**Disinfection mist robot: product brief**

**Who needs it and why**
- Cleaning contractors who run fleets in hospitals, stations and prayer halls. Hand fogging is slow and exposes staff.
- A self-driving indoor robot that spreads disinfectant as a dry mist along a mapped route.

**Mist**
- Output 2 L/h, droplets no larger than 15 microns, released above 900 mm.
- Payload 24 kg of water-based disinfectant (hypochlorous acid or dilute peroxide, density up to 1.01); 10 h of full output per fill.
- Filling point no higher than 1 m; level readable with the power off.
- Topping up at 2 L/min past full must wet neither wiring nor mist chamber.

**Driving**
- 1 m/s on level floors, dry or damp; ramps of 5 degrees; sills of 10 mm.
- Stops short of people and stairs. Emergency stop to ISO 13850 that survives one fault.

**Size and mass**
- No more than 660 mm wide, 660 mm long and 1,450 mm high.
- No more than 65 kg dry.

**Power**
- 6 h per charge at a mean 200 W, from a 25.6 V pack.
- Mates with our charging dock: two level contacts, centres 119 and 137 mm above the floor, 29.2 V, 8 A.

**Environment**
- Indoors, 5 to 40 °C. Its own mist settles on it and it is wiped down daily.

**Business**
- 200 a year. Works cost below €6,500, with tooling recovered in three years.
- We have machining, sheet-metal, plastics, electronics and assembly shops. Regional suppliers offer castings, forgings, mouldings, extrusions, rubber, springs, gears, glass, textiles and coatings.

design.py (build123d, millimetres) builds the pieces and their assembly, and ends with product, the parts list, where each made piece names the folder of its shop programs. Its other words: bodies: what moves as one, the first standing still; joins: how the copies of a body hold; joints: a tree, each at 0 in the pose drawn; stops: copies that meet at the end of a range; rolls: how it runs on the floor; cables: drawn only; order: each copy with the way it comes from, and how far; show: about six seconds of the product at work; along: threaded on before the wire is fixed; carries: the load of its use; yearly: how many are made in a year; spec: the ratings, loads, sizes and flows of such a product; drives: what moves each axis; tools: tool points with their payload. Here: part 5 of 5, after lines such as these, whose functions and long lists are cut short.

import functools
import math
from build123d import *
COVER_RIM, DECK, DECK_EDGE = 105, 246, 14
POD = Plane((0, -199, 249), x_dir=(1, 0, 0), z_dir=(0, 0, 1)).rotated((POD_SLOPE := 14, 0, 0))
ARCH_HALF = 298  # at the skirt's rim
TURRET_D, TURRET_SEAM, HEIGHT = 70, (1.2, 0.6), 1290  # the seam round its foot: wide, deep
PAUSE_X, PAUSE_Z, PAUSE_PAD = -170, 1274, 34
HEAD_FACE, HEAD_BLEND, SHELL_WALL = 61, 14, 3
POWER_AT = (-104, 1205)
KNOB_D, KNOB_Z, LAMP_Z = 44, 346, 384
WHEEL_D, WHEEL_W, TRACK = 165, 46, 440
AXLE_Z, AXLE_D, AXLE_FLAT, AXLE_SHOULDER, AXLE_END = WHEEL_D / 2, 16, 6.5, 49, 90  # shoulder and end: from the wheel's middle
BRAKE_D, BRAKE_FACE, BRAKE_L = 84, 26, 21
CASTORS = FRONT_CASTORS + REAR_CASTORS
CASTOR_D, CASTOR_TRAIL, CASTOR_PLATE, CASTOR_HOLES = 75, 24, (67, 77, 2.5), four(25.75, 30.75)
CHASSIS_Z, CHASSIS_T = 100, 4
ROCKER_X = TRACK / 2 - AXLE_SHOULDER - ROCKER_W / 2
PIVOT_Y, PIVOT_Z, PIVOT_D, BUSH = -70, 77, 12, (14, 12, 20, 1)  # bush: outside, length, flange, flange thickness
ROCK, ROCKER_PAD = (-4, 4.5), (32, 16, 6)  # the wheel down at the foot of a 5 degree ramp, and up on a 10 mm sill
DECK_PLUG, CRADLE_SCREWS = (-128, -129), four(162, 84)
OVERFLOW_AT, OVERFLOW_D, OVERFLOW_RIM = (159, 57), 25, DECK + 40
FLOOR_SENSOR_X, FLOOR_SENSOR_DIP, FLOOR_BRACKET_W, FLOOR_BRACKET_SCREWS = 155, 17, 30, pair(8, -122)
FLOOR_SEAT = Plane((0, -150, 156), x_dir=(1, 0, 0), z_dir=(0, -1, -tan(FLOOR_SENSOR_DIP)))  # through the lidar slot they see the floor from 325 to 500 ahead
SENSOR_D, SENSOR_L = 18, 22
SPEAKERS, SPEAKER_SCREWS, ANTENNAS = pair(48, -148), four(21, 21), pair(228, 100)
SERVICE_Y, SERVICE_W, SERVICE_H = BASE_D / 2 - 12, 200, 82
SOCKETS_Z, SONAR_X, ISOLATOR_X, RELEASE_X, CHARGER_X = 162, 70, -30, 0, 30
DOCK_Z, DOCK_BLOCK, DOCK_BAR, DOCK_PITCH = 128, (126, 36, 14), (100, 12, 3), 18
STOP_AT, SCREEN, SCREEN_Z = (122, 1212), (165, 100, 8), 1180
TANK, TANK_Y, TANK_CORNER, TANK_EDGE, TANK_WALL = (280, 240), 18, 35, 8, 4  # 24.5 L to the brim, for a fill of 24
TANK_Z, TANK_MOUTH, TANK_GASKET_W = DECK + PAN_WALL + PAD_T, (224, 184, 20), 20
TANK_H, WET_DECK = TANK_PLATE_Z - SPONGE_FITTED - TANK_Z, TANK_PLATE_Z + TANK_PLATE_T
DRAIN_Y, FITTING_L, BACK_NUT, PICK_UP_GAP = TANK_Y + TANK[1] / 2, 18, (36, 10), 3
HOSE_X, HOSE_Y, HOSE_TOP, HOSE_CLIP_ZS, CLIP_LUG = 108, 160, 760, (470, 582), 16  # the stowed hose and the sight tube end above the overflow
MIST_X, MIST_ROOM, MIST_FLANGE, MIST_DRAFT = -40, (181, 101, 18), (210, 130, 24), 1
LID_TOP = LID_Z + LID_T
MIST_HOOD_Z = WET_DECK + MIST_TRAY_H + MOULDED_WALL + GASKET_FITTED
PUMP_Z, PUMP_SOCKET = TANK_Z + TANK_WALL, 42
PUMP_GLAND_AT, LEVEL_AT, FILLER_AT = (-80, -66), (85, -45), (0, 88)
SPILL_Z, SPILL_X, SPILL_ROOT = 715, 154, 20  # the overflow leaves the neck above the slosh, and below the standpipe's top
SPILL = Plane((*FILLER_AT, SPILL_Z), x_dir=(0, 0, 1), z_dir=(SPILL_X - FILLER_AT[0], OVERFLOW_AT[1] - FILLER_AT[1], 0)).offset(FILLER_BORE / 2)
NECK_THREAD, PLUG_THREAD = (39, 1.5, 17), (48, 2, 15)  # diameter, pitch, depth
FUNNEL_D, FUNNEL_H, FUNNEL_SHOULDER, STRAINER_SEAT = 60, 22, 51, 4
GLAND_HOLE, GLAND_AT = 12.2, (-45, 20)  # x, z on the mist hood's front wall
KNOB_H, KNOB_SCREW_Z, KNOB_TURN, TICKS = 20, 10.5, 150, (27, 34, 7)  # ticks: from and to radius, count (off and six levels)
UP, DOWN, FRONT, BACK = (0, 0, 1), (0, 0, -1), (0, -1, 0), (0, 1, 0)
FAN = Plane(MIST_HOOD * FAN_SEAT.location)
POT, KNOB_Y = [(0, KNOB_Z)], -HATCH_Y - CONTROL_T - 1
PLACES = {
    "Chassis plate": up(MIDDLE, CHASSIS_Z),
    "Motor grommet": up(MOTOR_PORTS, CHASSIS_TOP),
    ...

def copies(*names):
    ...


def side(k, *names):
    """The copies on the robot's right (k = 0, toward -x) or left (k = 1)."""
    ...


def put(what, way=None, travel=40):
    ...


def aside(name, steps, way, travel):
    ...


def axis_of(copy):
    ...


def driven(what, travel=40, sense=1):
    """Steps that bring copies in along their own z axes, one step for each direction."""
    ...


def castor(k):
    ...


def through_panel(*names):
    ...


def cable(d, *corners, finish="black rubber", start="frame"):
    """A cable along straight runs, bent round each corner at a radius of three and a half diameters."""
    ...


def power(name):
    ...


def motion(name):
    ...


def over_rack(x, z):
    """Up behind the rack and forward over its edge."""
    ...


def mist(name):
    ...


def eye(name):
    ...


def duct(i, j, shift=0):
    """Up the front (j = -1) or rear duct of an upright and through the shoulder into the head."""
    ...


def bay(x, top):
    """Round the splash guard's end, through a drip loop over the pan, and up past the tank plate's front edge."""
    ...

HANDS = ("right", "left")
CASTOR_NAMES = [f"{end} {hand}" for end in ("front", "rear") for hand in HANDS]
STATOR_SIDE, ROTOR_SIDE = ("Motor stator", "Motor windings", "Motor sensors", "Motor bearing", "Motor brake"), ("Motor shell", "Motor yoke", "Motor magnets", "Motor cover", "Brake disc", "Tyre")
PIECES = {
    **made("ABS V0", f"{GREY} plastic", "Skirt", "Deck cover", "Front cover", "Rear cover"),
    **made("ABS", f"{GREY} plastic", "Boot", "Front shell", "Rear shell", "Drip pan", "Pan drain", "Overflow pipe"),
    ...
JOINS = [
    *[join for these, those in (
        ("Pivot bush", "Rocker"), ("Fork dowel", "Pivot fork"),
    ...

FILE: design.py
JOINTS = [
    *[joint for x, hand in zip((-1, 1), HANDS) for joint in (
        {"name": f"{hand} rocker", "type": "hinge", "on": "frame", "moves": f"{hand} rocker", "at": [x * ROCKER_X, PIVOT_Y, PIVOT_Z], "axis": [1, 0, 0], "range": list(ROCK)},  # it follows the floor, and rests at 0 on a level one
        {"name": f"{hand} wheel", "type": "hinge", "on": f"{hand} rocker", "moves": f"{hand} wheel", "at": [x * TRACK / 2, 0, AXLE_Z], "axis": [1, 0, 0]},
    )],
    *[joint for (x, y), name, body in zip(CASTORS, CASTOR_NAMES, ("right rocker", "left rocker", "frame", "frame")) for joint in (
        {"name": f"{name} swivel", "type": "hinge", "on": body, "moves": f"{name} fork", "at": [x, y, CHASSIS_Z], "axis": UP},
        {"name": f"{name} castor", "type": "hinge", "on": f"{name} fork", "moves": f"{name} castor", "at": [x, y + CASTOR_TRAIL, CASTOR_D / 2], "axis": [1, 0, 0]},
    )],
    {"name": "fan", "type": "hinge", "on": "frame", "moves": "fan", "at": list(FAN.origin), "axis": list(FAN.z_dir)},
    {"name": "mist level", "type": "hinge", "on": "frame", "moves": "knob", "at": [0, KNOB_Y, KNOB_Z], "axis": BACK, "range": [-KNOB_TURN, KNOB_TURN], "holds_by": ["Potentiometer-1", "Potentiometer shaft-1"]},
    {"name": "stop", "type": "slide", "on": "frame", "moves": "stop button", "at": [STOP_AT[0], HEAD_FACE, STOP_AT[1]], "axis": FRONT, "range": [0, 4]},
    {"name": "drain", "type": "hinge", "on": "frame", "moves": "drain tap", "at": list(PLACES["Drain valve ball"][0].position), "axis": UP, "range": [0, 90], "holds_by": ["Drain valve-1", "Drain valve ball-1"]},
    {"name": "filler", "type": "screw", "on": "frame", "moves": "filler plug", "at": [*FILLER_AT, LID_TOP + FUNNEL_H], "axis": UP, "pitch": PLUG_THREAD[1], "range": [0, 1800], "comes_out": True},
]

# Screws in metal threads go in with medium threadlocker, or with a nylon patch where they touch ABS or acrylic.
ORDER = [
    put("Chassis plate"), put("Chassis nut", UP), put("Motor grommet", UP, 12), put("Rocker pad", DOWN), put("Bumper rail", UP), *driven("Rail screw"),
    castor(2), castor(3), *driven("Rear castor bolt", 14),
    *[step for k, hand in enumerate(HANDS) for step in aside(f"{hand} drive", [
        put(side(k, "Rocker")), *driven(side(k, "Pivot bush"), 15),
        *aside(f"{hand} pivot", [put(side(k, "Pivot fork")), put(side(k, "Fork dowel"), UP)], UP, 50), put(side(k, "Pivot pin"), (1, 0, 0), 80), *driven(side(k, "Pivot circlip"), 10),
        put(side(k, "Castor arm"), UP), *driven(side(k, "Arm screw")), castor(k), *driven(side(k, "Front castor bolt"), 14),
        put(side(k, *STATOR_SIDE, *ROTOR_SIDE), (2 * k - 1, 0, 0), 50), put(side(k, "Axle cap"), DOWN), *driven(side(k, "Axle cap screw")),
    ], DOWN, 100)], *driven("Fork screw", 50),
    *aside("lidar", [put("Lidar bracket"), put("Lidar", UP), *driven("Lidar screw")], DOWN, 60), *driven("Lidar bracket screw"),
    put("Speaker", UP), *driven("Speaker screw"),
    *aside("bulkhead", [put("Bulkhead"), put("Bulkhead grommet", FRONT, 10)], UP, 130), *driven("Bulkhead screw"),
    *aside("strap", [put("Battery strap"), *driven("Computer stud", 15, -1)], UP, 130), *driven("Strap screw"), put("Computer", UP), *driven("Computer nut"),
    *aside("board rack", [put("Rack-1"), *driven("Rack standoff", 15, -1)], UP, 130), *aside("drive rack", [put("Rack-2"), *driven("Drive nut", 10)], UP, 130), *driven("Rack screw"),
    put(copies("Power board", "Motion board", "Servo drive"), BACK), *driven("Board screw", 15), *driven("Drive screw", 15),
    put(copies("Contactor", "Fuse block", "Charge diode"), UP), *driven("Unit screw"),
    *aside("front battery stop", [put("Battery stop-1"), put("Battery pad-1", BACK)], UP, 40), *driven(side(0, "Battery stop screw")),
    put("Battery", BACK, 360),
    *aside("rear battery stop", [put("Battery stop-2"), put("Battery pad-2", FRONT)], BACK, 80), *driven(side(1, "Battery stop screw")),
    *aside("service panel", [
        put("Service panel"), *through_panel("Release button", "Isolator", "Charge socket", "Sonar"),
        *aside("dock contacts", [put("Dock block"), *driven("Dock contact"), *driven("Contact screw"), *driven("Contact nut")], BACK, 20), *driven("Dock block screw"),
    ], UP, 90), *driven("Service panel screw"),
    put(copies("Pillar", "Cover post"), UP), *driven("Pillar screw"), *driven("Skirt standoff"), put("Bumper", FRONT, 180),
    *aside("deck", [
        put("Deck plate"), put("Arch foot", UP), *driven("Sole screw"),
        *aside("cameras", [put("Camera bracket"), *driven("Depth camera"), *driven("Camera screw")], DOWN, 40), *driven("Camera bracket screw"),
        *[step for k, hand in enumerate(HANDS) for step in aside(f"{hand} floor sensor", [
            put(side(k, "Floor bracket")), *driven(side(k, "Floor sensor")), *driven(side(k, "Floor sensor nut"), 25, -1),
        ], DOWN, 40)], *driven("Floor bracket screw"),
    ], UP, 60), *driven("Deck plate screw"),
    *aside("skirt", [put("Skirt"), *driven("Side trim"), *driven("Trim screw", 20)], DOWN, 120), *driven("Skirt screw"),
    *aside("deck cover", [put("Deck cover"), put("Front seal", FRONT), put("Rear seal", BACK), *driven("Seam nut"), put("Antenna", DOWN, 150)], UP, 260),
    put("Boot", UP, 120),
    *[step for seal, plug in zip(copies("Deck seal"), copies("Cradle spacer", "Deck connector")) for step in aside(f"{plug} with its ring", [put(plug), put(seal, DOWN, 15)], UP, 40)],
    *aside("cradle", [
        put("Cheek"), *driven("Front stud", 15, -1), *driven("Rear stud", 15, -1),
        *[{"put": side(k, "Tie nut"), "path": [[0, 0, -10], [inward, 0, 0], [0, 0, 30]]} for k, inward in enumerate((30, -30))],
        {"group": "front", "steps": [put("Front panel"), *driven("Hatch nut", 10)]},
        {"put": ["@front"], "path": [[0, 10, 0], [0, 0, 370]]}, *driven("Front panel nut", 15),
        {"group": "rear", "steps": [put("Rear panel"), *driven("Hose clip nut", 10)]},
        {"put": ["@rear"], "path": [[0, -10, 0], [0, 0, 370]]}, *driven("Rear panel nut", 15),
    ], UP, 120), *driven("Cradle screw", 380),
    *driven("Upright", 110), *driven("Foot screw"), put("Brace", FRONT, 200), *driven("Inner brace screw"), *driven("Outer brace screw", 60),
    put("Drip pan", UP, 380), put(copies("Pan drain", "Overflow pipe"), UP, 560), put("Tank pad", UP, 380),
    {"put": ["Splash guard-1"], "path": [[0, 10, 0], [0, 0, 370]]}, *driven("Guard nut", 15),
    *aside("tank", [put("Tank"), *driven("Tank nut"), *through_panel("Drain fitting", "Gauge fitting"), put("Pick-up", FRONT)], UP, 380),
    put(copies("Drain valve", "Drain valve ball"), BACK), put("Gauge elbow", BACK), put("Sight tube", UP),
    put(side(0, "Hose clip"), BACK), put(side(1, "Hose clip"), (-1, 0, 0)), *driven("Hose clip screw"),
    *aside("hose", [put("Drain hose"), *driven("Hose clamp", 20, -1)], (1, 0, 0), 40),
    *aside("pump", [put("Pump"), put("Riser", UP)], UP, 430), put("Tank gasket", UP), *driven("Tie spacer"),
    *aside("tank plate", [
        put("Tank plate"), put("Filler neck", UP), *driven("Overflow spigot"), *aside("overflow", [put("Overflow hose"), *driven("Overflow clamp", 20, -1)], SPILL.z_dir, 40),
        put("Lid post", UP), *driven("Lid post screw"), put("Pump gland", UP), put("Mist standoff", UP),
    ], UP, 480),
    *driven("Tank screw"), put("Tie washer", UP), *driven("Tie bolt"), put("Level switch", UP, 420),
    put("Mist tray", UP, 180), put("Port washer", UP, 90), put(copies("Standpipe", "Inlet bush"), UP, 100),
    put("Atomizer", UP, 90), *driven("Atomizer screw", 90), put("Mist gasket", UP),
    *aside("mist hood", [
        put("Mist hood"), *driven("Atomizer gland"), {"put": ["Atomizer gland nut-1"], "path": [[0, 12, -0.21], [0, 0, -40]]}, put("Baffle", DOWN), *driven("Baffle screw"), put(copies("Fan frame", "Fan rotor"), FAN.z_dir),
        *aside("filter", [put("Fan guard"), *driven("Air filter", 10, -1)], FAN.z_dir, 20), *driven("Fan screw"), *driven("Fan nut", 15),
    ], UP, 100), *driven("Mist hood screw"),
    *aside("stem", [put("Stem"), put("Stem seal-1", DOWN, 15)], UP, 60),
    *aside("controls", [
        put("Control plate"), *driven("Bay standoff", 20, -1), put("Control panel", FRONT), put(copies("Potentiometer", "Potentiometer shaft"), BACK), put("Potentiometer nut", FRONT),
        *through_panel("Lamp"), put("Knob", FRONT), *driven("Knob screw", 25), put("Mist board", BACK), *driven("Mist board screw"),
    ], FRONT, 50), *driven("Hatch screw"),
    put("Hood", UP, 320), put("Lid gasket", UP, 70), *aside("lid", [put("Lid"), put("Stem grommet", UP, 12)], UP, 70), *driven("Lid screw"),
    *aside("funnel", [put("Filler funnel"), put("Funnel seal", DOWN, 25)], UP, 40), put("Strainer", UP, 100),
    *aside("plug", [put("Filler plug"), put("Plug seal", DOWN, 20)], UP, 40),
    *aside("nozzle", [put("Nozzle cap"), *driven("Outlet tube"), put("Stem seal-2", DOWN, 15)], UP, 30),
    *[step for k in range(2) for step in (put(side(k, "Nut plate"), axis_of(f"Upright-{k + 1}"), 80), *driven(side(k, "Keeper screw")))],
    put("Arch bridge", UP, 90), *driven("Bridge screw"), *driven("Upright cover", 1150),
    put("Sky camera", UP), *driven("Sky camera screw"),
    *aside("crown", [put("Crown cap"), *driven("Cap insert", 15), put("Sky pane", UP), *through_panel("Pause button")], UP, 170), *driven("Cap screw"),
    *aside("head frame", [put("Head frame"), *driven("Head frame nut", 10)], DOWN, 30), *driven("Head frame screw", 140),
    *aside("face", [
        put("Front shell"), *driven("Shell insert", 15), put("Face window", FRONT), put(copies("Eye lens", "Mouth lens"), FRONT), *through_panel("Power button"),
        put("Eye board", BACK, 60), *driven("Eye board screw"),
    ], FRONT, 80), *driven("Front shell screw"),
    *aside("back of the head", [
        put("Rear shell"), put("Touch screen", FRONT, 70), put(copies("Stop button", "Stop button head"), BACK), put("Stop button nut", FRONT),
    ], BACK, 80), *driven("Rear shell screw"),
    {"group": "front cover", "steps": [put("Front cover"), *driven("Camera pane"), *driven("Camera lens")]}, {"put": ["@front cover"], "path": [[0, 0, 20], [0, -160, 0]]},
    put("Rear cover", BACK, 140), *driven("Seam washer"), *driven("Seam screw"), *driven("Rear cover washer"), *driven("Rear cover screw"),
]

# Supply rails and what hangs on them. Battery, dock and servo drive return to the fuse block's negative bar by black leads of their own;
#   25.6 V battery, 50 A, with its own 60 A fuse: key isolator, then the fuse block.
#   29.2 V charge, 8 A: dock contacts and charge socket, each through a blocking diode so that they lie dead, and one 10 A fuse, to the isolator's battery side.
#     With the key off it charges and feeds nothing else. The power board senses the charger ahead of the diodes, so that the robot doesn't drive off on its cord.
#   25.6 V switched, 40 A fuse, through the contactor (4 mm2): servo drive, 2 x 18 A peak; through a 10 A fuse the deck connector, 6 A, and the power board's link lead.
#     servo drive -> each hub motor: phases, Hall sensors and encoder in one lead through the axle.
#     deck connector -> mist board (8 A fuse) -> atomizer 5.4 A, pump 0.1 A, fan 0.1 A, lamp; inputs: knob, float switches. The serial line has three poles of its own.
#     Through the link lead the power board reads this rail, and charges it over 10 ohms (2.6 A at most) to within 3 V before the contactor closes.
#     A rail that stays up after a stop means a welded contact, and the motion board refuses the next start.
#   25.6 V standing, 5 A fuse: power board. The power button starts its converters, and the motion board holds them on; off, it takes 0.1 mA.
#     Stop channel 1: the stop button's first contact -> contactor's coil -> a transistor, which a latch on the motion board drives.
#     Stop channel 2: its second contact -> the servo drive's safe torque off input and both brakes (2 x 0.4 A) -> transistors of their own behind the same latch.
#     The motion board reads both contacts. Stop button, watchdog and each touch on the switch edge clear the latch: drives and mist drop, and the brakes close.
#     While the edge stays pressed it holds the drive's forward limit input open, so that a robot started anew can only back off.
#     The release button opens the brakes for pushing, and breaks the safe torque off loop while it does.
#   12 V, 3 A, power board: computer, touch screen. The computer feeds lidar and three cameras by USB, and the speakers and antennas.
#   5 V, 3 A, power board: motion board -> sonars, floor sensors, switch edge, eye board with both buttons; CAN to the servo drive, serial line to the mist board.
CABLES = [
    # battery, isolator, fuse block, contactor, servo drive
    cable(6, (66, 218, 188), (66, 250, 188), (-146, 251, 188), (-146, 251, 126), (-146, 229, 126)),
    cable(6, (54, 218, 188), (54, 240, 188), (0, 240, 188), (ISOLATOR_X + 8, 240, SOCKETS_Z + 7.5), finish="red rubber"),
    cable(6, (ISOLATOR_X - 9.5, 240, SOCKETS_Z - 5.5), (-75, 223, 132), (-113, 223, 128), finish="red rubber"),
    cable(6, (-122, 192, 134), (-122, 192, 208.5), (110, 192, 208.5), (160, 202, 190), (160, 177, 190)),
    cable(6, (-122, 199, 134), (-122, 199, 208.5), (132, 199, 208.5), (132, 199, 158), finish="red rubber"),
    cable(6, (135, 217, 154), (172, 217, 154), (172, 177, 154), finish="red rubber"),
    cable(4, *power("in")[:1], (-123, 187, 130), finish="red rubber"),
    cable(3, *power("coil"), (-112, 180, 208), (108, 180, 208), (108, 180, 140), (120, 194, 140)),
    # charging
    cable(4, (CHARGER_X, 252, SOCKETS_Z), (CHARGER_X, 232, SOCKETS_Z), (-5, 244, 145), (-121, 246.5, 145), (-121, 246.5, 116)),
    cable(3, (-40, 262, DOCK_Z + DOCK_PITCH / 2), (-40, 248, DOCK_Z + DOCK_PITCH / 2), (-121, 259.5, 137), (-121, 259.5, 116), finish="red rubber"),
    cable(3, (-40, 262, DOCK_Z - DOCK_PITCH / 2), (-40, 242, DOCK_Z - DOCK_PITCH / 2), (-90, 223, 116), (-113, 223, 116)),
    cable(4, (-135, 253, 113.5), (-135, 253, 160), (-124, 222, 160), (-124, 222, 134), finish="red rubber"),
    cable(4, (-117, 222, 134), (-117, 222, 180), (ISOLATOR_X + 3, 240, 190), (ISOLATOR_X + 3, 240, SOCKETS_Z + 10.5), finish="red rubber"),
    cable(2.5, *power("charger"), (-162, 200, 150), (-162, 240, 135), (-124, 262, 130), (-121, 253, 113.5), finish="grey rubber"),
    # motors and CAN
    *[cable(6, (i * (TRACK / 2 - AXLE_END), 0, AXLE_Z), (i * 106, 0, AXLE_Z), (i * 106, 48, 76), (i * 146, 90, 72), (i * 146, 90, 229), *across, (x, 162, 229), (x, 162, 207.5), start=f"{hand} rocker")
      for i, hand, across, x in zip((-1, 1), HANDS, ([(134, 78, 229)], []), (134, 146))],
    cable(3, *motion("drive"), (-190, 185, 209), (110, 185, 209), (110, 165, 185), (125, 165, 185), finish="blue rubber"),
    # brakes, safe torque off, link and release button
    *[cable(3, (i * 184, 0, AXLE_Z + BRAKE_D / 2), (i * 184, 0, 160), (i * 135, 30, 150), (i * 135, 60, 217), *across, *over_rack(lane, 217)[::-1], *power("brakes")[::-1], start=f"{hand} rocker")
      for i, hand, across, lane in zip((-1, 1), HANDS, ([], [(110, 70, 212), (-152, 70, 212)]), (-158, -152))],
    cable(2.5, *power("torque"), (-105, 177, 214), (114, 177, 214), (114, 158, 195), (121, 158, 195), finish="yellow rubber"),
    cable(3, *power("link")[:1], (-119, 187, 128), finish="red rubber"),
    cable(3, *power("release"), (-106, 180, 150), (-106, 228, 150), (RELEASE_X, 226, SOCKETS_Z), (RELEASE_X, SERVICE_Y - 30, SOCKETS_Z), finish="yellow rubber"),
    cable(2.5, *power("guard"), *motion("guard")[::-1]),
    # boards, computer and the sensors in the base
    cable(2.5, *power("logic"), *motion("logic")[::-1]),
    cable(3, *power("computer"), (-168, 168, 216), (-100, 156, 218), (-65, 156, 218)),
    cable(3, *motion("computer"), (-246, 166, 228), (-100, 148, 228), (-85, 148, 220), (-65, 148, 220), finish="grey rubber"),
    *[cable(3, *motion(name), (-150, 214, 168), (-110, 230, 168), (x, 230, SOCKETS_Z), (x, SERVICE_Y - SENSOR_L, SOCKETS_Z), finish="grey rubber") for name, x in (("sonar 1", -SONAR_X), ("sonar 2", SONAR_X))],
    *[cable(2.5, *motion(name), *over_rack(lane, 217), (lane, y, 216), (x, y, 216), (x, -119, 216), *[FLOOR_SEAT.from_local_coords((x, 0, -SENSOR_L - lead)) for lead in (10, 0)], finish="grey rubber")
      for name, lane, y, x in (("floor 1", -232, -101, -FLOOR_SENSOR_X), ("floor 2", -228, -97, FLOOR_SENSOR_X))],
    cable(2.5, *motion("bumper"), *over_rack(-240, 217), (-240, -125, 217), (-240, -125, 107.5), (-272.5, -125, 107.5)),
    cable(3, (0, -184, 108), (0, -160, 108), (0, -140, 180), (0, -103, 180), (0, -103, 222), (0, 96, 222), finish="grey rubber"),
    *[cable(2.5, (x, y, 136), (x, y, 181), (x / 12, -135, 181), (x / 12, -104, 181), (x / 3, -104, 222), (x / 3, 96, 222)) for x, y in SPEAKERS],
    *[cable(3.5, place.position, place.position - POD.z_dir * 18, (i * 50, -130, 221), (i * 50, 96, 221), finish="grey rubber") for i, place in zip((-1, 1), PLACES["Depth camera"])],
    *[cable(1.2, (x, y, 241), (x, y, 233.5), (x / 2, 136, 233.5), (x / 3, 136, 222), (math.copysign(65, x), 136, 222)) for x, y in ANTENNAS],
    # deck connector
    cable(4, (132, 217, 158), (132, 217, 207), (-122, 207, 207), (-122, 207, 134), finish="red rubber"),
    cable(4, (-116, 207, 134), (-112, 207, 190), (-108, 165, 222), (-108, -60, 222), (-126, -100, 219), (-126, DECK_PLUG[1], 218), (-126, DECK_PLUG[1], 233), finish="red rubber"),
    cable(3, *motion("mist"), (-215, 174, 224), (-165, 156, 221), (-165, 115, 217), (-131, 100, 217), (-131, DECK_PLUG[1], 220), (-131, DECK_PLUG[1], 233), finish="blue rubber"),
    # head
    cable(4, *power("head"), *over_rack(-128, 222), (-175, 104, 226), *duct(-1, 1), (-20, 12, SCREEN_Z), (-20, 40, SCREEN_Z), finish="red rubber"),
    cable(4, *power("stop"), *over_rack(-116, 222), (-122, -20, 229), *duct(-1, -1), (60, -10, 1230), (STOP_AT[0], 0, STOP_AT[1]), (STOP_AT[0], 27, STOP_AT[1]), finish="yellow rubber"),
    cable(5, (65, 122, 220), (150, 116, 220), (190, 95, 226), *duct(1, 1, -3), (110, 10, 1228), (20, 10, SCREEN_Z), (20, 40, SCREEN_Z), finish="grey rubber"),
    cable(3.5, (65, 110, 220), (148, 108, 220), (184, 90, 226), *duct(1, 1, 3), (135, 12, 1235), (112, 36, 1235), (112, 36, 1263), (60, 0, 1263), (17, 0, 1263), finish="grey rubber"),
    cable(4, *motion("head"), *over_rack(-212, 227), (-185, 72, 230), (-100, 30, 230), (140, -25, 229), *duct(1, -1), *eye("in")[::-1], finish="blue rubber"),
    cable(2.5, *eye("power"), (POWER_AT[0], -12, POWER_AT[1]), (POWER_AT[0], -32, POWER_AT[1])),
    cable(2.5, *eye("pause"), (-120, 0, 1222), (PAUSE_X, 0, 1226), (PAUSE_X, 0, PAUSE_Z - 30)),
    # mist unit
    cable(4, *mist("in"), (-130, -120, 354), (-130, DECK_PLUG[1], 305), (-130, DECK_PLUG[1], 287), finish="red rubber"),
    cable(3, *mist("bus"), (-125, -120, 370), (-125, DECK_PLUG[1], 305), (-125, DECK_PLUG[1], 287), finish="blue rubber"),
    cable(4, *mist("atomizer"), *bay(MIST_X + GLAND_AT[0], MIST_HOOD_Z + GLAND_AT[1]), (MIST_X + GLAND_AT[0], 0, MIST_HOOD_Z + GLAND_AT[1]), (-88, 0, 700), (-72, 0, 700)),
    cable(2.5, *mist("fan"), *bay(-60, 770), (-86, -60, 812), (-86, -30, 812)),
    cable(4, *mist("pump"), *bay(-72, 735), (*PUMP_GLAND_AT, 735), (*PUMP_GLAND_AT, 640), (-72, 22, 340), (-72, 22, PUMP_Z + 38)),
    cable(3, *mist("level"), *bay(LEVEL_AT[0], 710), (*LEVEL_AT, 710), (*LEVEL_AT, WET_DECK + 8), finish="grey rubber"),
    cable(2, *mist("lamp"), (0, -117, LAMP_Z), (0, -132.5, LAMP_Z)),
    cable(2.5, *mist("knob"), (0, -117, 288), (0, -142, 288), (0, -145.5, KNOB_Z - 17.5), finish="grey rubber"),
]

product = {
    "name": "Disinfection mist robot",
    "yearly": 200,
    "pieces": PIECES,
    "bodies": {
        "frame": ["Chassis plate-1"],
        **{f"{hand} rocker": side(k, "Rocker", "Pivot bush", "Axle cap", "Axle cap screw", "Castor arm", "Arm screw", "Front castor bolt", *STATOR_SIDE) + [f"Castor plate-{k + 1}"] for k, hand in enumerate(HANDS)},
        **{f"{hand} wheel": side(k, *ROTOR_SIDE) for k, hand in enumerate(HANDS)},
        **{f"{name} fork": [f"Castor fork-{k + 1}"] for k, name in enumerate(CASTOR_NAMES)},
        **{f"{name} castor": [f"Castor wheel-{k + 1}"] for k, name in enumerate(CASTOR_NAMES)},
        "fan": ["Fan rotor-1"],
        "knob": copies("Knob", "Knob screw", "Potentiometer shaft"),
        "stop button": ["Stop button head-1"],
        "drain tap": ["Drain valve ball-1"],
        "filler plug": copies("Filler plug", "Plug seal"),
    },
    "joins": JOINS,
    "joints": JOINTS,
    "stops": [{"joint": f"{hand} rocker", "at": at, "between": [f"Rocker-{k + 1}", pad]} for k, hand in enumerate(HANDS) for at, pad in zip(ROCK, side(k, "Rocker pad"))],
    "drives": [
        *[{"joint": f"{hand} wheel", "by": side(k, "Motor stator", "Motor shell"), "rated": 8, "peak": 15, "speed": 700, "brake": True} for k, hand in enumerate(HANDS)],  # the servo drive limits them to 1 m/s
        {"joint": "fan", "by": ["Fan frame-1", "Fan rotor-1"], "rated": 0.002, "peak": 0.004, "speed": 24000, "brake": False},
    ],
    "tools": [{"on": "Tank-1", "at": [0, TANK_Y, TANK_Z + TANK_H / 2], "payload_kg": 24}],
    "rolls": {"along": FRONT, "wheels": [[f"{hand} wheel", f"Tyre-{k + 1}"] for k, hand in enumerate(HANDS)] + [[f"{name} castor", f"Castor wheel-{k + 1}"] for k, name in enumerate(CASTOR_NAMES)]},
    "carries": [{"on": ["Tank-1"], "newtons": 235}],
    "cables": CABLES,
    "order": ORDER,
    "show": [
        {"move": {"mist level": KNOB_TURN}, "seconds": 0.8},
        {"light": True, "seconds": 0.3},
        {"move": {"roll": 700, "fan": 2160}, "seconds": 2},
        {"move": {"roll": 600, "fan": 3240, **{f"{name} swivel": 180 for name in CASTOR_NAMES}}, "seconds": 0.9},
        {"move": {"roll": 0, "fan": 5040}, "seconds": 1.7},
    ],
    "spec": {
        "size": [2 * ARCH_HALF, None, HEIGHT],
        "grams": 56000,
        "volts": 25.6,
        "watts": 200,
        "run_hours": 6,
        "flows": [
            {"of": "air", "bar": 0.001, "in": list(FAN.offset(-6).origin), "out": list((PLACES["Outlet tube"][0] * Pos(0, 0, 150)).position), "bore": 5},
            {"of": "water", "bar": 0.04, "in": [0, DRAIN_Y - FITTING_L - 14, PUMP_Z + 8], "out": [HOSE_X, HOSE_Y, HOSE_TOP - 5], "open": {"drain": 90}, "shut": {"drain": 0}, "bore": 8},
            {"of": "water", "bar": 0.002, "in": [*FILLER_AT, SPILL_Z], "out": [*OVERFLOW_AT, DECK + 5], "bore": 12},
        ],
    },
}
